We need a six-axis heavy-payload robot arm for car-parts plants and foundries. They run the robots themselves, two shifts a day, and pay for every repair. Their own fitters have to be able to change a motor, the cable harness or the whole wrist on the shop floor, with hand tools and a hoist, within one shift. We plan on 1,500 arms a year. The arm without its control cabinet has to cost us under €22,000 to build.

It must carry 180 kg at 2,702 mm, measured from the swing axis to the wrist centre. Allow 1,000 N m of load about the roll and bend axes and 618 N m about the last one. Speeds are 125°/s for swing, 115 for shoulder, 125 for elbow, 182 for roll, 175 for bend and 265 for twist. It has to swing through a full turn, and repeat within ±0.1 mm at the flange. Their tools fit a 63 mm H7 pilot with six M10 and two 10 mm dowels on a 92 mm circle; the big ones also use six M10 on 160 mm. The supply is 400 V three-phase, 5 kVA. The body needs IP54. The wrist gets hosed down, so it needs IP67.

Keep the arm under 1,150 kg for the cranes they have. The foot, with its cable socket, has to stand on a 700 x 950 mm plot and takes M20 anchors. We're a machine shop with a foundry next door. We hob gears but have no other gear-cutting machine, and our deburring tumbler takes nothing longer than 300 mm.

The designer's answer:

**1. What the load asks of the big joints**

The payload weighs 1,766 N. At full reach the wrist centre is 2,377 mm ahead of the shoulder axis. Payload and wrist moment therefore ask 1,766 x 2.377 + 1,000 = 5,200 N m there. I estimate 6,000 more for the arm's own weight, so 11,200 in all. The elbow sees 1,766 x 1.261 + 1,000 = 3,230 N m, or about 4,800 with its own links.

**2. Reaching 2,702 mm with one arm on one side**

The shoulder axis stands 325 forward and 650 up. The lower arm is 1,150 long. The forearm runs 300 above the elbow axis and 1,225 to the wrist centre, which is 1,261 on the diagonal. With the arm leaning 76°, reach is 325 + 1,150 sin 76° + 1,261 = 2,702 mm.

- A parallel linkage could move the elbow motor down to the shoulder. That saves 28.5 kg x 9.81 x 1.116 m = 312 N m, under 3% of the load, and costs a rod and more bearings. The elbow motor stays at the elbow.
- A forked lower arm needs a second bearing and bores in line. The reducers' own output bearings already carry the tilt, so one side is enough. The motors then come off the free side.

**3. Taking the weight off the shoulder**

A 35 N m motor through 207:1 at 85% gives 6,160 N m continuously, far short of 11,200.

- A motor alone would need 64 N m continuously, which works against the 5 kVA supply.
- A counterweight 0.6 m behind the axis would weigh about 1,650 kg, more than the whole arm may.
- A nitrogen spring pushes with 38 kN on a lever of 0.254 m at full reach, which takes off 9,700 N m.

I choose the spring. The worst case is then the arm stretched out backward, at an estimated 5,900 N m.

**4. Motors and reducers**

Two-stage cycloidal reducers are bought, since each brings its joint bearing with it. They are ordered for the peak torques below. The gearing is taken at 85%.

| Axis | Ratio | Rated / peak, N m | Needed, N m | Motor rpm at full speed |
|---|---|---|---|---|
| Swing | 180 | 4,380 / 12,250 | acceleration only | 3,750 |
| Shoulder | 207 | 6,160 / 15,400 | 5,900 | 3,970 |
| Elbow | 191 | 5,680 / 14,200 | 4,800 | 3,980 |
| Roll | 111 | 1,083 / 2,700 | 1,000 | 3,360 |
| Bend | 116 | 1,131 / 2,820 | 1,000 | 3,370 |
| Twist | 76 | 746 / 1,860 | 618 | 3,370 |

The motors allow 4,000 rpm. The elbow hangs on 21 M12 screws. At 55 kN each and a friction of 0.15 they hold 16,500 N m, against a peak of 14,200.

**5. Three wrist drives past the elbow**

Three motors of 8.4 kg at the wrist, 1.1 m further out, would add 25.2 x 9.81 x 1.1 = 270 N m at the shoulder and at the elbow, and put plugs where the water goes. They sit above the elbow instead and drive three nested shafts through the forearm. All three use the same motor and the same 26:64 ratio. The reducers come last, at the joints, so they divide the gears' backlash.

The price is coupling: roll and bend also turn the later shafts, and the controller has to correct for it. With all three axes at full speed the twist motor reaches 3,520 rpm.

**6. A wrist that unplugs**

Eight M10 screws hold the wrist. Its two inner drives end in splines, 35 x 1 and 15 x 0.6, so it comes off as one unit.

The corners need bevel gears. Spiral ones run more quietly but would have to be bought. Straight 45° teeth can be cut with a ball mill on the machining centres we have, and the cost aim decides for them. At the motor's peak the small mitre's teeth see about 340 MPa, which case-hardened 16MnCr5 takes.

**7. A full turn with a hard stop**

A fixed post would take its own width and the dog's out of the turn. Instead, a dog under the turning head pushes a loose lever over against one of two posts, and the swing stops at 182° each way. The lever is of quenched and tempered 42CrMo4, with nearly twice C45's yield: in C45 a full-torque crash would bring it to about its yield. The harness climbs through the middle of the axis, in a tube of 70 mm bore.

**8. Iron where it is stiff, aluminium where it travels**

Base, turning head, lower arm, elbow casing and wrist base are ductile iron. At 1,500 a year patterns cost less than welding and straightening hollow shapes. Forearm, motor mount, bending housing and wrist cover are aluminium A356-T6. The forearm tube is 165 over 140 at its most loaded section, and the payload gives 2,290 N m / 212 cm³ = 11 MPa. Stiffness sets its size, and iron would weigh 2.6 times as much.

**Making**

- Castings: sand moulds, cored for the hollow pieces, mostly 1.5° draft, 3 mm left on machined faces.
- Spur gears: turned, hobbed, case-hardened, ground where they fit.
- Shafts: 42CrMo4, ends turned on bright stock, hardened, journals ground. Their two spline sockets can't be hobbed, and are blind, so no broach can pass: a run-out groove and a slotting tool for the lathe are to be worked out.
- Covers and brackets: laser-cut, 3 or 5 mm. Pieces up to 300 mm are tumbled. The box lid and connector plate are longer and get their chamfer on the mill; the harness rail, and the motor guard and rear bracket with blanks of 442 and 308 mm, are deburred by hand.
- Gaskets: die-cut nitrile rubber, 2 mm squeezed to 1.6.
- Bought: motors with brakes and encoders, reducers, gas spring, bearings, seals, buffers, connectors.

**Cables**

Twelve leads, one for power and one for the encoder of each motor, run from the base's rear box up through the swing axis, and in a 52 mm wrap from there on. Four leave it on the head, for the swing and shoulder motors. The other eight loop past the shoulder outside the balancer, follow a rail up the arm and split behind the elbow. None goes further forward. The encoder battery hangs under the box lid.

**Assembly**

1. Anchor the base. Fit cable tube, swing reducer, stop lever and centre gear, then lower the head over them.
2. Add the swing motor, shoulder reducer and motor, then the lower arm.
3. Build the elbow casing with its reducer aside, hang it on the arm and add its motor.
4. Fit roll tube, forearm, roll reducer, the inner shafts and the motor mount.
5. Build and shim the wrist on a bench and slide it on while the shafts turn freely. The three wrist motors follow.
6. Pin the balancer, then charge it. Harness and the base's covers go on last.

For service, every motor comes off outward with its pinion or input gear. The brake is inside the motor, so the link must be held first, and the lower arm both ways: at full reach without a payload, the spring's 9,700 N m outweighs the arm's own 6,000 and lifts it. A hoist can't hold it down, so a steel strut must bolt the lower arm to the turning head, good for 9,700 N m either way, and adjustable, since a dead motor can leave the arm at any lean. Both castings need bosses for it. Their places, clear of the balancer and the harness at every lean, and the strut's lengths are still to be worked out; until then the shoulder motor mustn't come off. Before a wrist change the bend and twist motors come off, or their brakes are released, so that the splines find their grooves.

**Check against the brief**

- Reach: met, 2,702 mm.
- 180 kg: to be tested. The shoulder has only 4% in hand at its estimated worst, which is to be worked out from the model's masses.
- Wrist moments: not shown. The drives give 1,083, 1,131 and 746 N m, at a guessed 85% and without the wrist's own weight; both are to be worked out, and the life of the straight mitres is to be tested.
- Speeds: within the motors' 4,000 rpm, with the elbow motor at 3,980. Under the worst load I count the shoulder's and the elbow's as missed: raising it at full speed takes 5,900 x 2.0 / 0.85 = 13.9 kW at the shoulder and 4,800 x 2.18 / 0.85 = 12.3 kW at the elbow, each from a 5.5 kW motor. Do you need 115 and 125°/s there too? If so, both take a heavier, dearer motor that gives well over these powers for the length of a lift, held by its drive to the peak torques in the table. The wrist's motors are asked for up to 1,000 x 3.18 / 0.85 = 3.7 kW, twice their 1.8, so I count them as missed too: if you need full speed under full load there, they also take stronger motors. They are to be tested under load.
- Full turn: met, ±180° with stops beyond.
- Repeatability: to be tested. Play in the bend's gears and spline gives (0.06/64 + 0.06/36 + 0.04/16.5)/47 x 250 = 0.027 mm at the flange. The swing's gears add 0.06/141/46 x 2,952 = 0.027, and the reducers' own play, not counted here, must be agreed with their maker.
- Tool pattern: met on both circles. The flange's face is flat from the pilot to the rim: with a 120 mm boss 2 mm proud, which would save 0.4 kg, only tools with a recess for it would fit the 160 mm circle.
- Mass: met as drawn, 1,020 kg of 1,150; the open changes must stay within the other 130.
- Plot: met, 624 x 832 mm with the socket; eight M20 anchors.
- IP54 and IP67: to be tested.
- 5 kVA: missed at the peaks, as the shoulder's 13.9 kW shows. The motors add up to 20.9 kW, so it can only hold as a cycle's average, which is to be tested. May the arm briefly draw more? If not, the cabinet needs an energy store.
- Repairs within a shift: missed for the shoulder motor, which can't come off safely without the strut. The others are to be timed.
- Two shifts a day: not shown. The lives of reducers, bearings and gas spring are to be worked out for your cycle. How hot do your foundries get at the arm?
- Cost: not costed; it must be before release, against €22,000. Straight mitres, one motor size for the three wrist axes, and castings serve it.

Weak spots: the harness bends on about 114 mm, only 2.2 times its wrap, and clears the balancer by about 10 at the rear limit. Its loop must be laid wider, to a bend that the leads' maker allows for constant flexing. In a full-torque crash I estimate 290 MPa at the root of the arm's elbow stop. That is too much: the stop must be thicker there, by how much is to be worked out. This stress and the stop lever's come from the motors' torque alone. At full reach and swing speed the payload brings another 0.5 x 180 x 2.7² x 2.18² = 3,100 J: the lever, 81,600 mm³ with a yield of 750 MPa, takes about 110 J at most before it bends for good. The swing stop needs a buffer, still to be sized and tested, and the elbow stop must be sized for a crash at full speed too.

The model that follows has neither the strut with its bosses nor the thicker elbow stop nor the swing's buffer nor the harness's wider loop nor the spline sockets' run-out grooves. All five hold up its release, and so does the stop lever's test. All motors but the swing's wait for your answer.

design.py (build123d, millimetres) builds the pieces and their assembly, and ends with product, the parts list, where each made piece names the folder of its shop programs. Its other words: bodies: what moves as one, the first standing still; joins: how the copies of a body hold; joints: a tree, each at 0 in the pose drawn; stops: copies that meet at the end of a range; loops: pins that close a linkage; couples: gears, screws, belts and cables; followers: pushed along until they touch; cables: drawn only; order: each copy with the way it comes from, and how far; show: about six seconds of the product at work; stands: false if it is held, hung or bolted down; mounted: what a wall, door or bench holds; pushed: stays until it is moved on; yearly: how many are made in a year; spec: the ratings, loads, sizes and flows of such a product; drives: what moves each axis; tools: tool points with their payload. Part 1 of 5:

FILE: design.py
"""Six-axis heavy-payload arm: 180 kg at 2702 mm. Every link is drawn in its own frame, with y across the arm; the lower arm lies on the -y side."""

import functools
import math
from bisect import bisect
from contextlib import contextmanager
from itertools import accumulate
from types import SimpleNamespace

from build123d import *


# ---- Skeleton
SHOULDER_X, SHOULDER_Z = 325, 650
ARM_LENGTH = 1150
ELBOW_OFFSET, FOREARM_LENGTH = 300, 1225
HAND_LENGTH = 250
LEAN, LIFT, BEND = -42, 2, 63
RANGES = {"swing": (-180, 180), "shoulder": (-60, 76), "elbow": (-86, 90), "roll": (-360, 360), "bend": (-130, 130), "twist": (-360, 360)}

O, X, Y, Z = Vector(), Vector(1, 0, 0), Vector(0, 1, 0), Vector(0, 0, 1)
FLOOR = Location()
ARM = Pos(SHOULDER_X, 0, SHOULDER_Z) * Rot(0, LEAN, 0)
CASING = ARM * Pos(0, 0, ARM_LENGTH) * Rot(0, -LIFT, 0)
FOREARM = CASING * Pos(0, 0, ELBOW_OFFSET)
WRIST = FOREARM * Pos(FOREARM_LENGTH, 0, 0)
HAND = WRIST * Rot(0, BEND, 0)

# ---- Shop standards
DRAFT = 1.5
STOCK = 3  # left on a casting where it is machined
PLAY = 0.06  # off the diameter of a spigot or plugged shaft
GRIP = 0.011  # onto the diameter of a pressed shaft or a bearing's journal: m5
EDGE, EDGE_RUN_OUT = 0.8, 0.7  # the chamfer on machined edges that a hand meets, and how far the tool's point runs beyond them
HUB_GRIP = (0.02, 0.03)  # off the ground bore of a pressed gear, up to 20 and over it: R6
SHEET, THICK = 3, 5  # covers and brackets, and those that are tapped or reach far
BENDING = {SHEET: (3, 0.38), THICK: (7.5, 0.43)}  # inner radius and k factor
GAIN, THICK_GAIN = (r + t - math.pi / 4 * (r + k * t) for t, (r, k) in BENDING.items())  # a square bend's outer face lies so far past its line
BACKLASH = 0.03
SHIM = 0.5  # the DIN 988 rings behind a mitre gear, chosen at assembly to set its mesh
SPLINES = {15: (0.6, 23, 13), 35: (1, 33, 32.5)}  # involute splines by size: module, teeth, the socket's bore
SPLINE_ANGLE, SPLINE_SHIFT, SPLINE_PLAY = 25, -0.1, 0.04
WASHERS = {8: (15, 1.6), 10: (18, 1.6), 12: (20, 2)}  # ISO 7092, hardened and captive, under screws that bear on aluminium: diameter, thickness
PITCH = {3: 0.5, 4: 0.7, 5: 0.8, 6: 1, 8: 1.25, 10: 1.5, 12: 1.75, 16: 2, 20: 2.5}
TAP_DRILL = {3: 2.5, 4: 3.3, 5: 4.2, 6: 5, 8: 6.8, 10: 8.5, 12: 10.2, 16: 14, 20: 17.5}
CLEARANCE = {3: 3.4, 4: 4.5, 5: 5.5, 6: 6.6, 8: 9, 10: 11, 12: 13.5, 16: 17.5, 20: 22}
COUNTERBORE = {5: 10, 6: 11, 8: 15, 10: 18, 12: 20, 16: 26, 20: 40}
HEAD = {3: (5.5, 2.5), 4: (7, 3), 5: (8.5, 4), 6: (10, 5), 8: (13, 6), 10: (16, 8), 12: (18, 10), 16: (24, 14), 20: (30, 17)}  # diameter, key
KEYS = {5: (5, 3, 2.3), 8: (7, 4, 3.3), 10: (8, 5, 3.3)}  # DIN 6885 width: height, depth in the shaft, depth in the hub


# ---- Drawing aids
def plane(at, way, across=None):
    """The plane through a point that looks along way."""
    return Plane(Vector(at), across or (Y if abs(Vector(way).X) > 0.99 else X), way)


def ring(centre, axis, radius, angles):
    """Points on a circle about X, Y or Z. angles: a list, or a count for even spacing."""
    u, v = (Y, Z) if axis.X else (X, Z) if axis.Y else (X, Y)
    angles = [360 * k / angles for k in range(angles)] if isinstance(angles, int) else angles
    return [Vector(centre) + u * radius * math.cos(math.radians(a)) + v * radius * math.sin(math.radians(a)) for a in angles]


def toward(axis, angle):
    return ring(O, axis, 1, [angle])[0]


def spaced(count, first):
    return [first + 360 * k / count for k in range(count)]


def mirrored(points):
    """The points and their images across y = 0."""
    return [Vector(x, side * y, z) for x, y, z in points for side in (-1, 1)]


def moved(points, by):
    return [Vector(p) + by for p in points]


def on_level(points, way, level):
    return [p + way * (level - p.dot(way)) for p in points]


def contour(corners):
    """A face through (x, y) or (x, y, radius) corners."""
    marks = []
    for a, b, c in zip([corners[-1], *corners], corners, [*corners[1:], corners[0]]):
        here = Vector(*b[:2])
        u, v = (Vector(*a[:2]) - here).normalized(), (Vector(*c[:2]) - here).normalized()
        half = math.radians(u.get_angle(v)) / 2
        r = b[2] if len(b) > 2 else 0
        marks.append([here + u * r / math.tan(half), here + (u + v).normalized() * (r / math.sin(half) - r), here + v * r / math.tan(half)] if r else [here])
    edges = []
    for mark, following in zip(marks, [*marks[1:], marks[0]]):
        if len(mark) > 1:
            edges.append(Edge.make_three_point_arc(*mark))
        edges.append(Edge.make_line(mark[-1], following[0]))
    face = Face(Wire(edges))
    return face if face.normal_at().Z > 0 else -face


def belt(wheels):
    """A face whose edge runs anticlockwise round (x, y, radius) wheels; a negative radius is a hollow."""
    normals = []
    for a, b in zip(wheels, [*wheels[1:], wheels[0]]):
        normals.append(math.atan2(b[1] - a[1], b[0] - a[0]) - math.acos((a[2] - b[2]) / math.dist(a[:2], b[:2])))
    rim = lambda w, t: Vector(w[0] + w[2] * math.cos(t), w[1] + w[2] * math.sin(t))
    edges = []
    for k, w in enumerate(wheels):
        start, end = normals[k - 1], normals[k]
        sweep = (end - start) % math.tau if w[2] > 0 else -((start - end) % math.tau)
        edges += [Edge.make_three_point_arc(rim(w, start), rim(w, start + sweep / 2), rim(w, end)), Edge.make_line(rim(w, end), rim(wheels[(k + 1) % len(wheels)], end))]
    return Face(Wire(edges))


def oblong(x0, x1, y0, y1, radius=0):
    return contour([(x0, y0, radius), (x1, y0, radius), (x1, y1, radius), (x0, y1, radius)])


def spun(profile, at=O, way=Z):
    """A solid of revolution through (diameter, height) or (diameter, height, corner radius) points."""
    section = Plane.XZ * contour([(p[0] / 2, *p[1:]) for p in profile])
    return plane(at, way) * Solid.revolve(section, 360, Axis.Z)


def rod(at, way, d, length):
    return Solid.make_cylinder(d / 2, length, plane(at, way))


def prism(face, at, way, length, across=None):
    return Solid.extrude(plane(at, way, across) * face, Vector(way) * length)


def block(a, b):
    low, high = Vector(*map(min, a, b)), Vector(*map(max, a, b))
    return Solid.make_box(*(high - low), Plane(low))


def slab(face, level, out, back=0, edge=0, back_edge=0, draft=DRAFT):
    """A cast slab: its outline lies in the parting plane, and it narrows to both sides and has rounded edges."""
    with BuildPart() as part:
        for length, side in ((out, 1), (back, -1)):
            if length:
                add(level * Solid.extrude_taper(face, Z * length, draft) if side > 0 else level * Solid.extrude_taper(face, Z * length, draft).mirror(Plane.XY))
        for radius, end in ((edge, -1), (back_edge, 0)):
            if radius:
                fillet(part.faces().sort_by(Axis(level.origin, level.z_dir))[end].edges(), radius)
    return part.solid()


def section(x, y0, y1, z0, z1, n, mid, slope):
    """The outline across X at x: y0 to y1 wide at height mid, z0 to z1 high; n is 2 for an ellipse, 6 nearly square. Both halves lean in by slope."""
    y, half, edges = (y0 + y1) / 2, (y1 - y0) / 2, []
    for high in (z1 - mid, z0 - mid):
        lean = min(slope * abs(high), 0.6 * half)
        turns = [k * math.pi / 400 for k in range(401)]
        rise = [abs(math.sin(t)) ** (2 / n) if 0 < k < 400 else 0 for k, t in enumerate(turns)]
        fine = [Vector(x, y + (half - lean * r) * math.copysign(abs(math.cos(t)) ** (2 / n), math.cos(t)), mid + high * r) for t, r in zip(turns, rise)]
        run = [0, *accumulate((b - a).length for a, b in zip(fine, fine[1:]))]
        spots = [(bisect(run, s := run[-1] * k / 16) - 1, s) for k in range(1, 16)]
        points = [fine[0], *(fine[i] + (fine[i + 1] - fine[i]) * ((s - run[i]) / (run[i + 1] - run[i])) for i, s in spots), fine[-1]]
        ways = [Vector(0, -lean, way * high).normalized() * (run[-1] / 16) for way in (1, -1)]
        edges.append(Edge.make_spline(points, ways, parameters=list(range(17)), scale=False))
    return Wire(edges)


def barrel(row, depth):
    """Rows that close an end as a hub about Z, whose edge is as round as the row's."""
    x, y0, y1, z0, z1, n, mid = row
    y, out = (y0 + y1) / 2, []
    for f in (0.08, 0.2, 0.3, 0.4, 0.5, 0.6, 0.7, 0.8, 0.87, 0.93, 0.97, 0.99, 1):
        g = math.sqrt(1 - f * f)
        high = (1 - g ** n) ** (1 / n) * min(1, 0.45 + 2 * f)
        out.append((x + depth * (1 - g), y + (y0 - y) * f, y + (y1 - y) * f, mid + (z0 - mid) * high, mid + (z1 - mid) * high, n - 0.45 * (n - 2) * g, mid))
    return out


def even(rows):
    """Rows at even steps, on curves that pass through the given ones and never overshoot them."""
    steps = [math.hypot(b[0] - a[0], max(abs(v - u) for u, v in zip(a[1:5], b[1:5]))) for a, b in zip(rows, rows[1:])]
    rates = [[(v - u) / h for u, v in zip(a, b)] for a, b, h in zip(rows, rows[1:], steps)]
    slopes = [rates[0], *([2 * p * q / (p + q) if p * q > 0 else 0 for p, q in zip(a, b)] for a, b in zip(rates, rates[1:])), rates[-1]]
    out, count = [], min(max(round(sum(steps) / 15), 10), 56)
    for i in range(count):
        s, k = i * sum(steps) / (count - 1), 0
        while k < len(steps) - 1 and s > steps[k]:
            s, k = s - steps[k], k + 1
        t, h = s / steps[k], steps[k]
        out.append([(1 + 2 * t) * (1 - t) ** 2 * a + t * (1 - t) ** 2 * h * p + t * t * (3 - 2 * t) * b + t * t * (t - 1) * h * q for a, b, p, q in zip(rows[k], rows[k + 1], slopes[k], slopes[k + 1])])
    return out


def sculpted(rows, wall=0, start=0, end=0, at=Plane.XY):
    """A smooth solid along X through rows (x, y0, y1, z0, z1, n, mid), parted at z = mid. start, end: the radius of a hub that closes that end. With wall: the room inside."""
    rows = [(x, y0 + wall, y1 - wall, z0 + wall, z1 - wall, n, mid) for x, y0, y1, z0, z1, n, mid in rows]
    if start:
        rows = barrel((rows[0][0] - start + wall, *rows[0][1:]), start - wall) + rows[1:]
    if end:
        rows = rows[:-1] + barrel((rows[-1][0] + end - wall, *rows[-1][1:]), wall - end)[::-1]
    rows = even(rows)
    near = [(rows[max(k - 1, 0)], rows[min(k + 1, len(rows) - 1)]) for k in range(len(rows))]
    steep = [min(math.hypot(1, max(abs(b[1] - a[1]), abs(b[2] - a[2])) / (b[0] - a[0])), 4) for a, b in near]
    return Solid.make_loft([at * section(*r, math.tan(math.radians(DRAFT)) * s) for r, s in zip(rows, steep)])


# ---- Machined features. Each cuts the piece that is being built, and is noted for the piece's programs. way points out of the metal.
FEATURES = []


def note(kind, **sizes):
    FEATURES.append(SimpleNamespace(kind=kind, **sizes))


def cut(*tools):
    add(list(tools), mode=Mode.SUBTRACT, clean=False)


def listed(points):
    return [Vector(p) for p in points] if isinstance(points, list) else [Vector(points)]


def seat(points, way, d, above, inside=0, fit=False):
    """A flat round floor at each point, cleared so far above it. A fit is finished to H7 and has a lead-in at its mouth; inside leaves the middle uncut."""
    note("seat", at=listed(points), way=way, d=d, above=above, inside=inside, fit=fit)
    mouth = [(d, above - 1), (d + 4, above + 1)] if fit else [(d, above)]
    cut(*(spun([(inside, 0), (d, 0), *mouth, (inside, mouth[-1][1])], p, way) for p in listed(points)))


def flat(a, b, way, cutter=20):
    """A box between two corners, milled away from the side that way points to; its upright corners keep the cutter's radius."""
    frame = plane(O, way)
    u, v = zip(*(sorted(pair) for pair in zip(frame.to_local_coords(Vector(a)), frame.to_local_coords(Vector(b)))))
    note("flat", at=[Vector(a), Vector(b)], way=way, cutter=cutter)
    cut(prism(oblong(u[0], v[0], u[1], v[1], cutter / 2), way * u[2], way, v[2] - u[2]))


def rim(at, way, d):
    """Chamfers the outer edge of a round face."""
    note("rim", at=listed(at), way=way, d=d)
    point, depth, above = d + 2 * EDGE_RUN_OUT, EDGE + EDGE_RUN_OUT, 5
    cut(spun([(point, -depth), *((point + side * 2 * (depth + above), above) for side in (1, -1))], at, way))


def mouths(points, way, d):
    """Chamfers the mouths of holes or round recesses."""
    note("mouth", at=listed(points), way=way, d=d)
    cut(*(spun([(0, -EDGE), (d, -EDGE), (d + 2 * EDGE, 0), (0, 0)], p, way) for p in listed(points)))


def border(part, way):
    """Chamfers the outline of the piece's outermost face on the side that way points to."""
    outline = part.faces().filter_by(plane(O, way)).sort_by(Axis(O, way))[-1].outer_wire()
    note("border", at=[outline.center()], way=way, outline=outline)
    chamfer(outline.edges(), EDGE)


def holes(points, way, d, depth, above=0, reamed=False, mouth=0):
    """Drilled holes; each ends in the drill's point, which a reamer stops short of. mouth: the diameter of a countersink."""
    note("hole", at=listed(points), way=way, d=d, depth=depth, above=above, reamed=reamed, mouth=mouth)
    drill = round(d) - 0.3 if reamed else d
    left = [(drill, 0.5 - depth), (d, 0.5 - depth)] if reamed else []
    top = [(d, above - (mouth - d) / 2), (mouth, above)] if mouth else [(d, above)]
    cut(*(spun([(0, above), (0, -depth - 0.3 * drill), (drill, -depth), *left, *top], p, way) for p in listed(points)))


def zero_hole(centre, axis, d, angle):
    """Each joint has two 6 H7 holes, one in each link; the pins of a gauge enter both when the joint stands at zero"""
    way = toward(axis, angle)
    holes(centre + way * d / 2, way, 6, 10, above=3, reamed=True)


def tapped(points, way, m, depth, above=0, pitch=None, hole=None, mouth=0):
    """Tapped holes, drawn at the major diameter. The drill goes three pitches deeper, or as deep as hole. mouth: the diameter of a countersink."""
    d = m - pitch if pitch else TAP_DRILL[m]
    hole = hole or depth + 3 * (pitch or PITCH[m])
    note("thread", at=listed(points), way=way, m=m, d=d, depth=depth, hole=hole, above=above, pitch=pitch or PITCH[m], mouth=mouth)
    top = [(m, above - (mouth - m) / 2), (mouth, above)] if mouth else [(m, above)]
    cut(*(spun([(0, above), (0, -hole - 0.3 * d), (d, -hole), (d, -depth), (m, -depth), *top], p, way) for p in listed(points)))


def sunk(points, way, m, grip, above, washer=False):
    """Counterbored holes for socket screws whose heads or washers bear at the points."""
    seat(points, way, COUNTERBORE[m] + 2 * washer, above)
    holes(points, way, CLEARANCE[m], grip + 1)


def broken(corners, size):
    """The corners of a section that runs anticlockwise, with its square outside corners chamfered."""
    out = []
    for a, b, c in zip([corners[-1], *corners], corners, [*corners[1:], corners[0]]):
        u, v = Vector((a[0] - b[0]) / 2, a[1] - b[1]), Vector((c[0] - b[0]) / 2, c[1] - b[1])
        if b[0] and len(b) == 2 and abs(u.dot(v)) < 1e-6 and v.cross(u).Z > 0:
            s = min(size, 0.4 * u.length, 0.4 * v.length)
            out += [(b[0] + 2 * s * w.X, b[1] + s * w.Y) for w in (u.normalized(), v.normalized())]
        else:
            out.append(b)
    return out


def stepped(z, *steps):
    """The (diameter, height) corners of steps (diameter, up to which height), starting at z."""
    return [p for (d, to), start in zip(steps, [z, *(s[1] for s in steps)]) for p in ((d, start), (d, to))]


def round_part(outside, inside=None, edge=0.6, at=O, way=Z):
    inside = inside or [(0, outside[0][1]), (0, outside[-1][1])]
    return spun(broken(outside + inside[::-1], edge), at, way)


def turned(outside, inside=None, edge=0.6):
    """A turned piece about Z from the corners of its outside and its bore, both from the bottom up."""
    note("turned", outside=outside, inside=inside, edge=edge)
    add(round_part(outside, inside, edge))


def keyway(bore, width, z0, z1):
    """A broached keyway on the +x side of a bore."""
    note("keyway", width=width, to=bore / 2 + KEYS[width][2], z0=z0, z1=z1)
    cut(block((0, -width / 2, z0), (bore / 2 + KEYS[width][2], width / 2, z1)))


def slot(length, width):
    return Face(Wire([Edge.make_line((-(a := (length - width) / 2), -width / 2), (a, -width / 2)), Edge.make_three_point_arc((a, -width / 2), (length / 2, 0), (a, width / 2)),
                      Edge.make_line((a, width / 2), (-a, width / 2)), Edge.make_three_point_arc((-a, width / 2), (-length / 2, 0), (-a, -width / 2))]))


def keyseat(d, length, z, depth=KEYS[5][1]):
    """A seat for a 5 mm key on the +x side of a shaft."""
    note("keyseat", width=5, length=length, z=z, floor=d / 2 - depth, top=d / 2)
    cut(prism(slot(length, 5), (d / 2 - depth, 0, z), X, depth + 1, Z))


def half_tooth(module, count, r, angle=20, shift=0, thinner=BACKLASH):
    """Half the angle that an involute tooth takes up at a radius."""
    pitch, slope = module * count / 2, math.radians(angle)
    base = pitch * math.cos(slope)
    involute = lambda r: math.sqrt(max(r * r / base**2 - 1, 0)) - math.acos(min(base / r, 1))
    return (math.pi / 2 + 2 * shift * math.tan(slope) - thinner / module) / count + involute(pitch) - involute(r)


def teeth(module, count, z0, z1, angle=20, shift=0, thinner=BACKLASH):
    """Hobbed involute teeth; one stands on the +x side."""
    note("teeth", module=module, count=count, z0=z0, z1=z1, angle=angle, shift=shift, thinner=thinner)
    pitch = module * count / 2
    base, root, tip = pitch * math.cos(math.radians(angle)), pitch + (shift - 1.25) * module, pitch + (shift + 1) * module + 0.05
    flank = lambda r, side: toward(Z, side * math.degrees(math.pi / count - half_tooth(module, count, r, angle, shift, thinner))) * r
    low = max(base, root)
    edges = [Edge.make_three_point_arc(*(flank(r, side) for r in (low, 0.55 * low + 0.45 * tip, tip))) for side in (1, -1)]
    edges += [Edge.make_line(flank(root, 1), flank(root, -1)), Edge.make_three_point_arc(flank(tip, 1), X * (tip + 0.3), flank(tip, -1))]
    edges += [Edge.make_line(flank(root, side), flank(low, side)) for side in (1, -1) if low > root]
    gap = Solid.extrude(Pos(0, 0, z0) * Face(Wire(edges)), Z * (z1 - z0))
    cut(*(gap.rotate(Axis.Z, a) for a in spaced(count, 180 / count)))


def spline_end(size, z0, z1):
    """The corners of a shaft's end that is turned for a spline, with its lead-in."""
    tips = size + 2 * SPLINE_SHIFT * SPLINES[size][0]
    return [(tips - 4, z0), (tips, z0 + 3), (tips, z1)]


def spline(size, z0, z1, neck):
    """A hobbed spline, and the turned neck (diameter, up to which height) that the hob runs out into, with the lead-in of the journal behind it."""
    note("neck", d=neck[0], z0=z1, z1=neck[1], outside=size)
    cut(spun([(neck[0], z1), (size + 1, z1), (size + 1, neck[1] + 1), (size - 1, neck[1]), (neck[0], neck[1])]))
    teeth(*SPLINES[size][:2], z0, z1, SPLINE_ANGLE, SPLINE_SHIFT, SPLINE_PLAY)


def spline_socket(size, z0, z1):
    """The broached grooves for a spline; one lies on the +x side."""
    module, count, bore = SPLINES[size]
    flank = [(r, math.degrees(half_tooth(module, count, r, SPLINE_ANGLE, SPLINE_SHIFT, 0))) for r in (bore / 2 - 0.05, (bore + size) / 4, size / 2)]
    outline = [tuple(toward(Z, a + side * half) * r)[:2] for a in spaced(count, 0) for side in (-1, 1) for r, half in flank[::-side]]
    note("socket", outline=outline, z0=z0, z1=z1)
    cut(prism(contour(outline), Z * z0, Z, z1 - z0))


def mitre_gap(count):
    """Points up one flank of a mitre gear's gap at its large end, from the middle of the round root: (across, above the pitch cone)."""
    cone = MITRE_MODULE * count / math.sqrt(2)
    half = lambda r: math.pi * MITRE_MODULE / 2 / cone - half_tooth(MITRE_MODULE, 2 * cone / MITRE_MODULE, r)
    flank = [(r * math.sin(half(r)), r * math.cos(half(r)) - cone) for r in (cone - 2.4, cone + 0.6, cone + MITRE_ADDENDUM + 0.6)]
    return cone, [(0, -MITRE_DEDENDUM), *flank]


def mitre_teeth(count, width):
    """Straight 45 degree bevel teeth that point at the origin, with the gear below it; one stands on the +x side."""
    note("mitre", count=count, width=width)
    cone, (root, *right) = mitre_gap(count)
    left = [(-u, w) for u, w in right]
    gap = Wire([Edge.make_three_point_arc(left[0], root, right[0]), Edge.make_three_point_arc(*right), Edge.make_line(right[-1], left[-1]), Edge.make_three_point_arc(*left)])
    down = (X - Z).normalized()
    ends = [Plane(down * r, Y, down) * gap.scale(r / cone, about=O) for r in (cone - width - 1, cone + 1)]
    solid = Solid.make_loft(ends, ruled=True)
    cut(*(solid.rotate(Axis.Z, a) for a in spaced(count, 180 / count)))


def folded(outline, round_holes=(), bends=(), threads=(), windows=(), thickness=SHEET):
    """A piece of sheet from its flat pattern. A bend (from, to, angle) folds what lies left of its line; outer bends come first."""
    note("sheet", outline=outline, holes=round_holes, bends=bends, threads=threads, windows=windows, thickness=thickness)
    face = contour(outline) if isinstance(outline, list) else Face(Wire.make_circle(outline / 2))
    drills = [rod((x, y, 0), Z, d, thickness) for x, y, d in [*round_holes, *threads]] + [prism(contour(w), O, Z, thickness) for w in windows]
    solid = prism(face, O, Z, thickness)
    solid = solid.cut(*drills) if drills else solid
    for a, b, angle in bends:
        along, (radius, k) = (Vector(b) - Vector(a)).normalized(), BENDING[thickness]
        across, allowance = Z.cross(along), math.radians(abs(angle)) * (radius + k * thickness)
        start = Vector(a) - across * allowance / 2
        fixed = solid.split(Plane(start, z_dir=across), Keep.BOTTOM)
        flange = solid.split(Plane(start + across * allowance, z_dir=across), Keep.TOP)
        hinge = Axis(start + Z * (thickness + radius if angle > 0 else -radius), along * math.copysign(1, angle))
        knee = [Solid.revolve(f, abs(angle), hinge) for f in fixed.faces() if abs((f.center() - start).dot(across)) < 1e-4]
        solid = fixed.fuse(*knee, flange.translate(-across * allowance).rotate(hinge, abs(angle))).clean()
    add(solid)


# ---- Servo motors, bought complete. Lengths run from the flange's face; outlet is the way that the sockets look inside
POWER_PLUG, WRIST_PLUG, SIGNAL_PLUG = (40, 46, 64), (23, 26, 52), (16, 22, 38)  # thread, diameter, length
MAIN = SimpleNamespace(name="Main", torques=(28.6, 80), flange=180, plate=18, spigot=114.3, circle=200, m=12, shaft=35, shoulder=6, end=77, key=(10, 50), tap=10, frame=128, brake=178, encoder=212, hood=144, cap=64,
                       outlet=X, plug=POWER_PLUG)
LARGE = SimpleNamespace(**vars(MAIN) | dict(name="Large", torques=(35, 87.6), frame=164, brake=214, encoder=248))  # for the shoulder and the elbow
SMALL = SimpleNamespace(name="Wrist", torques=(11.5, 28.7), flange=130, plate=12, spigot=110, circle=145, m=8, shaft=24, shoulder=25, end=86, key=(8, 50), tap=8, frame=92, brake=128, encoder=160, hood=118, cap=52,
                        outlet=Z, plug=WRIST_PLUG)

# ---- Bearings (bore, outside, width) and shaft seals
BEARINGS = {"6011": (55, 90, 18), "6202": (15, 35, 11), "6802": (15, 24, 5), "6804": (20, 32, 7), "6808": (40, 52, 7), "6907": (35, 55, 10), "6912": (60, 85, 13), "6820": (100, 125, 13),
            "NJ202": (15, 35, 11), "NJ1006": (30, 55, 13), "NUP2208": (40, 80, 23)}
SUFFIXES = {"6011": "-2RS", "6804": "-2RS C3", "6808": "-2RS C3", "6912": "-2RS"}  # the sealed ones keep the gears' grease out of the tower and the forearm
SEALS = {"Tube seal": (80, 100, 10), "Motor seal": (50, 72, 8), "Roll seal": (60, 80, 8), "Trunnion seal": (100, 120, 12), "Bend seal": (210, 240, 15), "Eye seal": (60, 80, 8)}
O_RINGS = {"swing": 410, "shoulder": 285, "elbow": 261, "roll": 181, "bend": 161, "twist": 157}  # bores; the cord is 3, and is squeezed to 2.4
# Machined joint faces that have no gasket are put together with liquid gasket, also outside an O-ring, and screws that turn with a shaft with thread locker
# The reducers' screws are class 12.9

# ---- Base
FOOT_HALF, FOOT_FRONT, FOOT_REAR, FOOT_TOP, FOOT_RELIEF = 312, 305, -300, 33, 3
DRUM_D, DRUM_TOP, BASE_WALL = 520, 180, 16
FRONT_FACE, FRONT_HALF = 275, 162
BOX_REAR, BOX_FRONT, BOX_HALF, BOX_TOP, DUCT_HALF = -490, -335, 225, 232, 186
POSTS, POST_D = mirrored([(-311, 70, 288)]), 56  # the swing's stop: the head's dog pushes a lever over against one or the other
LEVER_PIVOT, LEVER, PIVOT_SHOULDER = Vector(-350, 0, 256), (-18, 118, 30, 20), (16, 30)  # the lever's ends from its pivot, width, thickness
PIVOT_SEAT = LEVER_PIVOT + Z * (LEVER[3] + 0.3 - PIVOT_SHOULDER[1])
BASE_FLOOR, SUMP_FLOOR, DUCT_ROOF = 13, 143, 128
SUMP_PORT, EARTH_POINT = Vector(0, 255, 152), Vector(0, 284, 31)  # the swing grease's outlet, and the terminal for the plant's earth
ANCHORS = mirrored([(220, 272, 31), (262, 218, 31), (-215, 272, 31), (-260, 222, 31)])  # eight M20 foundation bolts
FOOT_DOWELS = mirrored([(170, 278, FOOT_TOP), (-165, 262, FOOT_TOP)])
FOOT_JACKS = mirrored([(-60, 282, FOOT_TOP), (60, 282, FOOT_TOP)])  # levelling screws, also to hold it on the mill
LID = (-484, -376, 214)
LID_SCREWS = mirrored([(x, y, BOX_TOP) for x in (-474, -386) for y in (70, 202)])
FRONT_COVER = (146, 16, 166)  # half width, bottom, top
FRONT_SCREWS = [Vector(FRONT_FACE, y, z) for y in (-136, 0, 136) for z in (26, 156)] + mirrored([(FRONT_FACE, 136, 91)])
REAR_PLATE = (196, 22, 212)
REAR_SCREWS = mirrored([(BOX_REAR, y, z) for y in (62, 184) for z in (33, 201)] + [(BOX_REAR, 184, 117)])

# ---- Axis 1
SWING_ZERO = 108
SWING_FACE = 298  # top of the reducer's carrier
SWING_SPIGOT, SWING_CARRIER = 400, 392
SWING_CASE_SCREWS = ring((0, 0, DRUM_TOP), Z, 234, spaced(20, 9))
SWING_MODULE, SWING_PINION_TEETH, CENTRE_GEAR_TEETH, SWING_REDUCTION = 3, 24, 94, 46
SWING_MOTOR = Vector(-SWING_MODULE * (SWING_PINION_TEETH + CENTRE_GEAR_TEETH) / 2, 0, 459)
CENTRE_GEAR_Z, SWING_BEARING_Z = 308, 336
SWING_BEARING_PLAY = 0.03  # G7: the head slides down over the outer ring, on which the mesh's load stands still
CENTRE_GEAR_SCREWS = ring(O, Z, 70, 6)
PINION_BEARING_Z = 350
TUBE_D, TUBE_SEAT, TUBE_TOP = 80, 84, 378
GLAND_TOP, GLAND = 412, (82, 20)  # the flanged rubber plug that seals the leads in the head

# ---- Turning head
DISC_D, DECK = 524, 346
TOWER_HALF = 93
SWING_CARRIER_SCREWS = ring((0, 0, DECK), Z, 168, [60, 80, 100, 120, 138, 222, 242, 262, 282, 302, 322, 342])
UPRIGHT_SCREWS = ring((0, 0, 377), Z, 168, [22, 33])  # through the upright's foot, from its pocket
DOG = (240, 272, 258, 18)  # meets the stop lever: x from and to, lower end, half width
HEAD_EYES = [Vector(*p, DECK) for p in ((-60, 225), (110, 195), (-290, -60), (200, -200))]  # for transport brackets
UPRIGHT_FACE, UPRIGHT_BACK, UPRIGHT_WEB, HEAD_HUB_D = -8, 112, 28, 356
SHOULDER = Vector(SHOULDER_X, 0, SHOULDER_Z)
SHOULDER_FACE, SHOULDER_MOTOR_Y, SHOULDER_CARRIER, SHOULDER_REDUCTION = -2, 48, 264, 207
SHOULDER_CARRIER_SCREWS = ring(O, Y, 108, spaced(16, 11.25))
LOWER_PIN = Vector(384, -172, 386)  # on the face of its boss
STOP_BLOCK = (88, 42, 14, 58)  # for a plant that cuts the swing short with a pin on one of the base's posts: length, height, thickness, screw spacing
STOP_PLACES = [Vector(170, -248, 324), Vector(-277, -116, 324)]
STOP_SCREWS = [p + X * side * STOP_BLOCK[3] / 2 for p in STOP_PLACES for side in (-1, 1)]
GUARD_Y = -332  # so far out that the harness passes outside the balancer
GUARD_SCREWS = [Vector(x, -226, DECK) for x in (-24, 92)]
MOTOR_GUARD_SCREWS = [Vector(SWING_MOTOR.X + TOWER_HALF, -68, z) for z in (390, 430)]
BRACKET_SCREWS = mirrored([(SWING_MOTOR.X - TOWER_HALF, 42, 405)])
SHIELD_SCREWS = [Vector(x, UPRIGHT_FACE, z) for x, z in ((60, 570), (150, 400), (262, 400))]
RIM_HOLE = ring(Z * 322, Z, DISC_D / 2, [222])[0]  # for a transport bracket
HEAD_PORT = Vector(0, -132, DECK)  # grease inlet

# ---- Lower arm: rows of (along, front, rear, inner side, outer side), the sides measured toward -y
ARM_ROWS = [(0, 178, 178, 22, 160), (60, 175, 176, 22, 160), (150, 163, 171, 22, 160), (300, 145, 164, 22, 158), (500, 132, 159, 22, 156), (700, 125, 158, 26, 155),
            (880, 122, 157, 32, 157), (1010, 130, 156, 28, 163), (1090, 147, 154, 23, 167), (ARM_LENGTH, 152, 152, 22, 168)]
ARM_PARTING, ARM_FACE, ARM_WALL, ARM_FULLNESS = -80, -14, 13, 5.5
SHOULDER_RING_D, ELBOW_RING_D = 370, 312
SHOULDER_FLANGE_Y, SHOULDER_FLANGE, SHOULDER_SPIGOT = -46, 336, 280
SHOULDER_SCREWS = ring((0, -144, 0), Y, 155, spaced(30, 6))
ELBOW = Vector(0, 0, ARM_LENGTH)
ELBOW_FACE, ELBOW_CARRIER, ELBOW_WALL, ELBOW_REDUCTION = -22, 252, -52, 191
CLUSTERS = spaced(3, 37)
ELBOW_SCREWS = [p for a in CLUSTERS for p in ring((0, ELBOW_WALL, 0), Y, 106, [a - 21, a - 7, a + 7, a + 21]) + ring((0, ELBOW_WALL, 0), Y, 81, [a - 16, a, a + 16])]
DISH = (252, -150, 150, -126)  # diameter and y of its rim and of its floor
UPPER_PIN = Vector(20, LOWER_PIN.Y, 725)
RAIL_POSTS = [Vector(-76, -162, z) for z in (540, 815)]
ARM_LUGS = [Vector(-150, -104, 1221), Vector(-160, -104, 1104)]
SHOULDER_STOPS = {1: (48, 77), -1: (173, -61)}  # forward and back: the way that a lug on the arm's hub points, and the lean at which it meets its buffer on the head
STOP_LUG = (210, 58, 116, 34)  # from axis 2: its tip, its back, its striking face; half thickness
BUFFER, BUFFER_AT = (40, 10), 188  # diameter and height; its place along the lug
ELBOW_STOPS = (-87, 91)  # the lifts at which the casing's flank, and a dog on its hub, meet the two buffers of a lug on the arm's inner side
ELBOW_LUG = (236, 186, 44)  # from axis 3: its back, its lower end; y of its top and of the dog's
FLANK_BUFFER, DOG_BUFFER, ELBOW_BUFFER_Y = 155, 208, 20  # their places along the flank and along the dog
ARM_PORTS = ring((0, -160, 0), Y, 95, [170, 215])  # grease inlet and outlet
ARM_COVERS = [(Vector(20, -154, 402), -Y), (Vector(-5, -30, 600), Y)]  # sunk flush over the core's holes
ARM_COVER_SCREWS = ring(O, Y, 48, spaced(4, 45))

# ---- Elbow casing
CASING_HUB_D, CASING_BACK, HOUSING_D = 344, 132, 276
CASING_FLANK = -60  # the way that the straight flank under the hub looks
ELBOW_DOG = (232, 80, 20)  # from axis 3: its tip, its striking face; the tip's width
ELBOW_FLANGE_Y, ELBOW_FLANGE, ELBOW_SPIGOT, ELBOW_MOTOR_Y = 24, 312, 256, 116
ELBOW_CASE_SCREWS = ring((0, ELBOW_FLANGE_Y, 0), Y, 143, spaced(16, 11.25))
LINE = Vector(0, 0, ELBOW_OFFSET)  # the forearm's line
MOTOR_FACE, MOUNT_FACE, CHAMBER_END, FOREARM_FACE = 150, 172, 253, 300
CASING_COVERS = [Vector(222, 6, 72), Vector(222, CASING_BACK - 2, 72)]
CASING_COVER_SCREWS = ring(O, Y, 27, spaced(3, 90))
CASING_PORTS = ring((0, ELBOW_MOTOR_Y, 0), Y, 108, [0, 90, 180, 270])  # grease inlets and outlets
HOUSING_PORT = Vector(274, -112, 206)  # grease inlet of the wrist gears
HOUSING_BLANKS = ring((264, 0, ELBOW_OFFSET), X, 131, [112, 128])  # screws that close two holes for the user's valves
HOUSING_OUTLET = Vector(225, HOUSING_D / 2 - 0.5, ELBOW_OFFSET)
CASING_TOOLING = [Vector(x, CASING_BACK, z) for x, z in ((168, -58), (176, 146), (288, 60))]  # to hold it on the mill
RIB_TOOLING = [Vector(276, y, z) for y, z in ((-26, 138), (-66, 162))]
CASING_RIM_HOLES = [(Vector(152, 62, 74) + toward(Y, a) * 158, toward(Y, a)) for a in (-58, -48)]  # for the user's brackets
ELBOW_PAD = 176
ELBOW_BRACKET_SCREWS = [Vector(-38, y, ELBOW_PAD) for y in (25, 75)]

# ---- Wrist drive. x runs along the forearm from axis 3
WRIST_MODULE, WRIST_PINION_TEETH, WRIST_GEAR_TEETH, GEAR_WIDTH = 2, 26, 64, 16
MOTOR_ANGLES = {"roll": 90, "bend": 213.75, "twist": 326.25}
WRIST_MOTORS = dict(zip(MOTOR_ANGLES, ring((MOTOR_FACE, 0, 0), X, WRIST_MODULE * (WRIST_PINION_TEETH + WRIST_GEAR_TEETH) / 2, list(MOTOR_ANGLES.values()))))
WRIST_MOTOR_SCREWS = [p for centre in WRIST_MOTORS.values() for p in ring(centre, X, SMALL.circle / 2, spaced(4, 45))]
MOUNT_FOOT = -117
MOUNT_SCREWS = [Vector(MOUNT_FACE, 0, -104), *mirrored([(MOUNT_FACE, 74, 93), (MOUNT_FACE, 115, 30)])]
MOUNT_DOWELS = mirrored([(MOUNT_FACE, 99, 63)])
GEAR_X = {"twist": 176, "bend": 198, "roll": 220}
ROLL_TUBE_START, ROLL_BEARING_X, FOREARM_SPIGOT = 232, 279, 150
FOREARM_RECESS, SPIGOT_RELIEF = 8, 0.3  # the spigot ends short of the recess's floor, so that only the flange bears
SPIGOT_END = FOREARM_FACE - FOREARM_RECESS + SPIGOT_RELIEF
PRESSED_FROM = {"bend": 211, "roll": 246}  # these gears grip their tubes beyond the bearing that sits in each tube's end
ROLL_REDUCTION, BEND_REDUCTION, TWIST_REDUCTION = 45, 47, 31

# ---- Forearm: (diameter, x, corner radius) of the casting
FOREARM_FLANGE, COLLAR_D, COLLAR_FACE, ROLL_FACE, ROLL_SPIGOT = 244, 240, 925, 1012, 172
FOREARM_SCREW_X, FOREARM_WALL = 322, 11
FOREARM_SKIN = [(184, 330, 4), (182, 436, 3), (177, 440, 3), (177, 482, 6), (165, 494, 10), (162, 802, 14), (198, 818, 16), (COLLAR_D, 872, 40)]
FOREARM_SCREWS = ring(O, X, 107, 12)
ROLL_CASE_SCREWS = ring(X * COLLAR_FACE, X, 107, spaced(12, 15))
COLLAR_PORTS = ring(X * 896, X, COLLAR_D / 2, [120, 240])
ROLL_SEAL_X = 857  # in the wall that keeps the roll reducer's grease in the collar
ROLL_TUBE_END, BEND_TUBE_END, TWIST_SHAFT_START, TWIST_SHAFT_END = 900, 1000, 164, 958

# ---- Wrist base, about the wrist centre: rows of (x, y from and to, half height)
STEM_ROWS = [(-202, -60, 60, 41), (-160, -60, 60, 41), (-115, -62, 60, 41), (-75, -69, 61, 44), (-30, -76, 62, 54)]
STEM_FACE, STEM_FLANGE, STEM_SCREW_X = ROLL_FACE - FOREARM_LENGTH, 176, -197
STEM_SCREWS = ring((STEM_SCREW_X, 0, 0), X, 75, [a + turn for turn in (0, 180) for a in (-50, -17, 17, 50)])
STEM_HUB_D, STEM_LEFT, BEND_FLANGE_Y, BEND_FLANGE, BEND_SPIGOT = 140, 68, -100, 210, 150
BEND_CASE_SCREWS = ring((0, BEND_FLANGE_Y, 0), Y, 94, spaced(12, 15))
STEM_TOOLING = ring((0, BEND_FLANGE_Y, 0), Y, 92, 3)  # to hold it on the mill; the reducer's flange closes them
TRUNNION_SPIGOT, TRUNNION_SCREWS = 56, ring((0, STEM_LEFT, 0), Y, 39, spaced(6, 30))
STEM_PORTS = [Vector(STEM_HUB_D / 2, y, 0) for y in (-40, 16)]
STEM_PLUG = Vector(-150, 0, -41)
STUB_BEARINGS_X, BEND_STUB_START, TWIST_STUB_START = (-205, -79), -253, -287
STUB_BEARINGS = ("6907", "NJ1006")  # the rear one takes both mitres' thrust, the front one their tooth forces
STUB_BORE, STUB_SHOULDER, STUB_END_PLAY = BEARINGS[STUB_BEARINGS[0]][1], 50, 0.2
MITRE_MODULE, MITRE_ADDENDUM, MITRE_DEDENDUM = 4, 3.4, 5
BEND_MITRE = SimpleNamespace(count=18, width=10, bore=28, hub=38, back=66, heel=50, front=32, recess=47)  # distances from the apex
TWIST_MITRE = SimpleNamespace(count=12, width=10, bore=15, hub=26, back=36, heel=30, front=20, recess=0)

# ---- Bending housing and flange, about the wrist centre
RING_D, RING_OUTER, RING_INNER, RING_BORE = 282, -150, -104, 240
COVER_FLANGE, COVER_TOP, COVER_HOLLOW, BEND_FACE, BEND_CARRIER = -166, -203, 70, -178, 140
COVER_SCREWS = ring((0, COVER_FLANGE, 0), Y, 129, spaced(16, 11.25))
BEND_CARRIER_SCREWS = ring((0, COVER_TOP + 14, 0), Y, 50, spaced(6, 10))
BEND_DOWELS = ring(Y * BEND_FACE, Y, 50, spaced(2, 40))  # they share the bend's torque with the screws
BEND_PIN = (12, 12, 4)  # a diamond pin: diameter, length of its shank and of its head, width of the head's two lands
TRANSFER_MODULE, TRANSFER_TEETH = 2, 58
CROSS_X = TRANSFER_MODULE * TRANSFER_TEETH
CHEEK_INNER, CHEEK_STEP, CHEEK_FLOOR, CHEEK_FACE, CHEEK_R = 70, 108, 116, 138, 83  # the gear case on the far side
CHEEK_SCREW_R = 74
CHEEK_SCREWS = [*ring((0, CHEEK_FACE, 0), Y, CHEEK_SCREW_R, [145, 215]), *ring((CROSS_X, CHEEK_FACE, 0), Y, CHEEK_SCREW_R, [-35, 35]),
                *(Vector(CROSS_X / 2 + u * 34, CHEEK_FACE, v * CHEEK_SCREW_R) for u in (-1, 1) for v in (-1, 1))]
CHEEK_TOOLING, CHEEK_EAR = [p for p in CHEEK_SCREWS if p.X > CROSS_X], Vector(-93, CHEEK_FACE, 0)  # drilled through, to hold it on the mill
CHEEK_SEAL_Y, CHEEK_BEARING_Y = 80, 92
RETAINER_D, RETAINER_SCREWS = 62, ring((CROSS_X, CHEEK_FLOOR, 0), Y, 24, 3)
STEM_ROOM = 44.5  # the housing keeps so far from the stem's middle at the ends of the bend
TWIST_PORTS = [(Vector(112, 0, side * 63), Vector(-0.81, 0, side * 0.59).normalized()) for side in (-1, 1)]  # grease inlet and outlet
TWIST_SEAT, TWIST_FLANGE, TWIST_SPIGOT, TWIST_FACE, TWIST_BODY = 150, 212, 140, 226, 180
TWIST_CASE_SCREWS = ring((TWIST_SEAT, 0, 0), X, 98, [a + turn for turn in (0, 180) for a in (-60, -36, -12, 12, 36, 60)])
TOOL_FLANGE_D, TOOL_RECESS = 218, 12
TOOL_SCREW_ANGLES = [a + side for a in spaced(6, 0) for side in (-10, 10)]
TOOL_SCREW_R, TOOL_CIRCLE = 79, 160

# ---- Balancer
EYE_NEAR, EYE_FAR, PIN_COLLAR = -182, -264, 44
EYE_PORTS = [(-203, 285), (-246, 105)]  # grease inlet and outlet, one each side of the bearing: y, angle
PIN_FLANGE, KEEPER_D, KEEPER_SCREWS = (70, 3), 104, ring(O, Y, 44, spaced(4, 45))
LOWER_EYE, UPPER_EYE = (150, 66, 12), (108, 46, 6)  # diameter, radius and number of the cap's screws
CYLINDER_D, CYLINDER_END, ROD_D, ROD_LENGTH = 94, 540, 60, 560
EYE_SPAN = (ARM * Pos(UPPER_PIN)).position - LOWER_PIN

# ---- Harness, its brackets and the connector plate
HARNESS_D, SLEEVE_D, SADDLE_SPAN = 52, 60, 84
RAIL = (-102, 22, 250, 840, -317)  # x and z from and to, inner face of its web
RAIL_CLAMPS = [Vector(-40, RAIL[4] - SHEET, z) for z in (338, 778)]
GUARD_CLAMPS = [(Vector(40, GUARD_Y + THICK, 414), X), (Vector(180, GUARD_Y + THICK, 444), (X + Z).normalized())]
BRACKET_TOP, BRACKET_END = 440, -408
BRACKET_CLAMP, ELBOW_CLAMP = Vector(-339, 0, BRACKET_TOP), Vector(-125, -70, ELBOW_PAD + SHEET)
BASE_CLAMP, BASE_BRACKET_SCREWS = Vector(-270, 0, 35), mirrored([(-430, 36, 30)])  # the screws stand under the lid
# The leads in the harness, power and encoder: diameter, and distance from its middle; each motor's pair lies at its angle. The gland holds them so much further apart
POWER_LEADS, SIGNAL_LEAD, GLAND_SPREAD = {POWER_PLUG: (16, 9.3), WRIST_PLUG: (11, 15.5)}, (7, 20), 1.35
LEAD_ANGLES = {"shoulder": 0, "swing": 120, "elbow": 240, "roll": 60, "bend": 180, "twist": 300}
GASKET, SQUEEZED = 2, 1.6
PLATE_X = BOX_REAR - SQUEEZED
SOCKET_AT, SOCKET, BOARD_AT, BOARD = (-85, 100), (120, 90), (95, 140), (110, 70)  # y and z on the connector plate
SOCKET_SCREWS = [(SOCKET_AT[0] + u * (SOCKET[0] / 2 + 5), SOCKET_AT[1] + v * (SOCKET[1] / 2 - 10)) for u in (-1, 1) for v in (-1, 1)]
BATTERY_AT, BATTERY_SPAN = Vector((LID[0] + LID[1]) / 2, 105, BOX_TOP + SQUEEZED), 72  # under the lid, with which it comes out

BATTERY_STUDS = [BATTERY_AT + Y * side * BATTERY_SPAN / 2 for side in (-1, 1)]
BOARD_HOLES = [(u * (BOARD[0] / 2 - 5), v * (BOARD[1] / 2 - 5)) for u in (-1, 1) for v in (-1, 1)]
BOARD_OUTLETS, BOARD_INLET, BOARD_BATTERY = [(-40 + 16 * k, 20) for k in range(6)], (-36, -18), (36, -18)
STANDOFF = 12
EARTH_AT, EARTH_LUG = (-85, 168), 10  # the plate's earth screw, and from it to the lug's barrel


# ==== Castings. Each has a skin, with stock on its machined faces, and the rooms that its cores leave. Those of aluminium come from the foundry in temper T6
# Edges that no chamfer reaches, where a cut runs out in the cast skin, are broken by hand before painting
ACROSS = plane(O, -Y)  # its x and y are a link's x and z


def blend(part, radius, where=lambda edge: True):
    """Fillets the corners that the last feature made."""
    fillet(part.edges(Select.NEW).filter_by(where), radius)


def base_plan(inset=0):
    with BuildSketch() as plan:
        Circle(DRUM_D / 2 - inset)
        add(oblong(BOX_FRONT - 40, 0, inset - DUCT_HALF + 3, DUCT_HALF - 3 - inset))
        add(oblong(0, FRONT_FACE - 1 - inset, inset - FRONT_HALF, FRONT_HALF - inset, 22 - inset))
        fillet([v for v in plan.vertices() if abs(math.hypot(v.X, v.Y) - DRUM_D / 2 + inset) < 0.01 and abs(v.Y) > 1], 25 + inset)
    return plan.face()


def box_plan(inset=0):
    side = [(BOX_REAR + 1 + inset, BOX_HALF - inset, 24 - inset), (BOX_FRONT - inset, BOX_HALF - inset, 20 - inset), (BOX_FRONT + 14 - inset, DUCT_HALF - inset, 12 + inset), (-256 - inset, DUCT_HALF - inset, 20 - inset)]
    return contour([(x, -y, r) for x, y, r in side] + side[::-1])


@functools.cache
def base_skin():
    side = [(BOX_FRONT - 20, 150), (BOX_FRONT - 20, BOX_HALF - 6), (FOOT_REAR - 8, 262, 20), (FOOT_REAR + 30, FOOT_HALF, 40), (-105, FOOT_HALF, 14), (-90, FOOT_HALF - 12, 14), (95, FOOT_HALF - 12, 14), (110, FOOT_HALF, 14),
            (FOOT_FRONT, FOOT_HALF, 45), (FOOT_FRONT, FRONT_HALF + 22, 14), (FRONT_FACE - 8, FRONT_HALF - 8)]
    level = Plane.XY.offset(FOOT_RELIEF)
    with BuildPart() as skin:
        add(slab(base_plan(), level, DRUM_TOP - 4 - FOOT_RELIEF, edge=6))
        add(slab(box_plan(), level, BOX_TOP - 3 - FOOT_RELIEF, edge=6))
        blend(skin, 12)
        add(slab(contour([(p[0], -p[1], *p[2:]) for p in side] + side[::-1]), level, FOOT_TOP - FOOT_RELIEF, edge=4, draft=3))
        blend(skin, 8)
        for at, d in ((LEVER_PIVOT, 40), *((p, POST_D) for p in POSTS)):
            add(slab(Face(Wire.make_circle(d / 2 + 2)), Plane((at.X, at.Y, BOX_TOP - 10)), at.Z + STOCK - BOX_TOP + 10))
        blend(skin, 4)
        add(spun([(0, DRUM_TOP - 10), (496, DRUM_TOP - 10), (494, DRUM_TOP + STOCK), (0, DRUM_TOP + STOCK)]))
        add(slab(oblong(LID[0] + 4, LID[1] + 2, -LID[2], LID[2], 12), Plane.XY.offset(BOX_TOP - 6), 6 + STOCK, draft=5))
        for x0, x1 in ((130, FOOT_FRONT - 8), (FOOT_REAR + 22, -120)):
            for y0, y1 in ((196, FOOT_HALF - 8), (8 - FOOT_HALF, -196)):
                add(slab(oblong(x0, x1, y0, y1, 40), level, 0, FOOT_RELIEF + STOCK, draft=5))  # feet
        add(block((FRONT_FACE - 12, -FRONT_COVER[0] + 3, FRONT_COVER[1]), (FRONT_FACE + STOCK, FRONT_COVER[0] - 3, FRONT_COVER[2])))
        add(block((BOX_REAR + 14, -REAR_PLATE[0], REAR_PLATE[1]), (BOX_REAR - STOCK, REAR_PLATE[0], REAR_PLATE[2])))
    return skin.part


@functools.cache
def base_room():
    with BuildPart() as room:
        floor = Plane.XY.offset(BASE_FLOOR)
        add(slab(base_plan(BASE_WALL + 2), floor, DUCT_ROOF - BASE_FLOOR))
        add(slab(box_plan(BASE_WALL), floor, BOX_TOP - BASE_WALL - 3 - BASE_FLOOR))
        cut(*(spun([(0, BASE_FLOOR - p.Z), (28, BASE_FLOOR - p.Z), (24, 0), (0, 0)], p) for p in BASE_BRACKET_SCREWS))
        add(spun([(0, DUCT_ROOF - 5), (76, DUCT_ROOF - 5), (76, SUMP_FLOOR + STOCK), (104, SUMP_FLOOR + STOCK), (110, SUMP_FLOOR), (SWING_SPIGOT - 2 * STOCK, SUMP_FLOOR, 5), (SWING_SPIGOT - 2 * STOCK, DRUM_TOP + 8), (0, DRUM_TOP + 8)]))
        add(prism(oblong(LID[0] + 20, LID[1] - 20, 30 - LID[2], LID[2] - 30, 15), Z * (BOX_TOP - 30), Z, 40))
        add(prism(oblong(22 - FRONT_COVER[0], FRONT_COVER[0] - 22, FRONT_COVER[1] + 22, DUCT_ROOF - 6, 15), X * (FRONT_FACE - 40), X, 50))
        add(prism(oblong(24 - REAR_PLATE[0], REAR_PLATE[0] - 24, REAR_PLATE[1] + 22, REAR_PLATE[2] - 22, 15), X * (BOX_REAR - 10), X, 50))
    return room.part


def make_base():
    with BuildPart() as base:
        add(base_skin())
        cut(base_room())
        for x0, x1 in ((100, 345), (-320, -95)):
            for side in (-1, 1):
                flat((x0, side * 165, 0), (x1, side * 380, -STOCK - 1), -Z)
        seat(Z * DRUM_TOP, Z, 504, 6)
        seat(Z * (DRUM_TOP - 12), Z, SWING_SPIGOT, 12, fit=True)
        seat(Z * SUMP_FLOOR, Z, 112, STOCK + 1)
        seat(Z * (DUCT_ROOF - 1), Z, TUBE_SEAT, SUMP_FLOOR - DUCT_ROOF + 1, fit=True)
        flat((LID[0] - 70, -LID[2] - 30, BOX_TOP), (LID[1] + 3, LID[2] + 30, BOX_TOP + 5), Z)
        seat(POSTS, Z, POST_D + 8, STOCK + 1)
        tapped(POSTS, Z, 20, 30)
        seat(LEVER_PIVOT, Z, 48, STOCK + 1)
        seat(PIVOT_SEAT, Z, PIVOT_SHOULDER[0], LEVER_PIVOT.Z - PIVOT_SEAT.Z)
        tapped(PIVOT_SEAT, Z, 12, 21, hole=24)
        for low, high in ((FOOT_TOP + 10, DRUM_TOP), (FRONT_COVER[1] - 2, FOOT_TOP + 10)):
            flat((FRONT_FACE, -FRONT_COVER[0] - 32, low), (FRONT_FACE + 105, FRONT_COVER[0] + 32, high), Z, 63)
        flat((BOX_REAR, -REAR_PLATE[0] - 32, REAR_PLATE[1] - 2), (BOX_REAR - 75, REAR_PLATE[0] + 32, BOX_TOP), Z, 63)
        sunk(ANCHORS, Z, 20, 32, 5)
        holes(FOOT_DOWELS, Z, 16, FOOT_TOP + 2, reamed=True)
        tapped(FOOT_JACKS, Z, 10, FOOT_TOP)
        tapped(SWING_CASE_SCREWS, Z, 16, 28)
        tapped(SUMP_PORT, Y, 10, 12, above=2, pitch=1, hole=64)
        seat(EARTH_POINT, Z, 20, 5)
        tapped(EARTH_POINT, Z, 8, 15)
        tapped(LID_SCREWS, Z, 6, 11)
        tapped(FRONT_SCREWS, X, 6, 11)
        tapped(REAR_SCREWS, -X, 6, 11)
        tapped(BASE_BRACKET_SCREWS, Z, 6, 13)
        zero_hole(Z * 160, Z, DRUM_D - 8, SWING_ZERO)
    return base.part


def upright_plan():
    return belt([(SHOULDER_X, SHOULDER_Z, HEAD_HUB_D / 2), (78, 615, 95), (128, 330, 16), (215, 322, 16), (LOWER_PIN.X, LOWER_PIN.Z, 80), (566, 480, -105)])


def stop_plan(side, reach, across, lean=0):
    """An oblong about axis 2 that lies along a stop lug, and across it toward its buffer, with the arm at a lean."""
    return Rot(0, 0, SHOULDER_STOPS[side][0] - lean) * oblong(*reach, *sorted(-side * v for v in across), 4)


def buffer_place(side):
    """The middle of a buffer's seat on the head, and the way that it looks."""
    along = SHOULDER_STOPS[side][0] - SHOULDER_STOPS[side][1]
    out = toward(Y, along + side * 90)
    return SHOULDER + Y * ARM_PARTING + toward(Y, along) * BUFFER_AT - out * (STOP_LUG[2] + BUFFER[1]), (out - Y * math.tan(math.radians(DRAFT))).normalized()
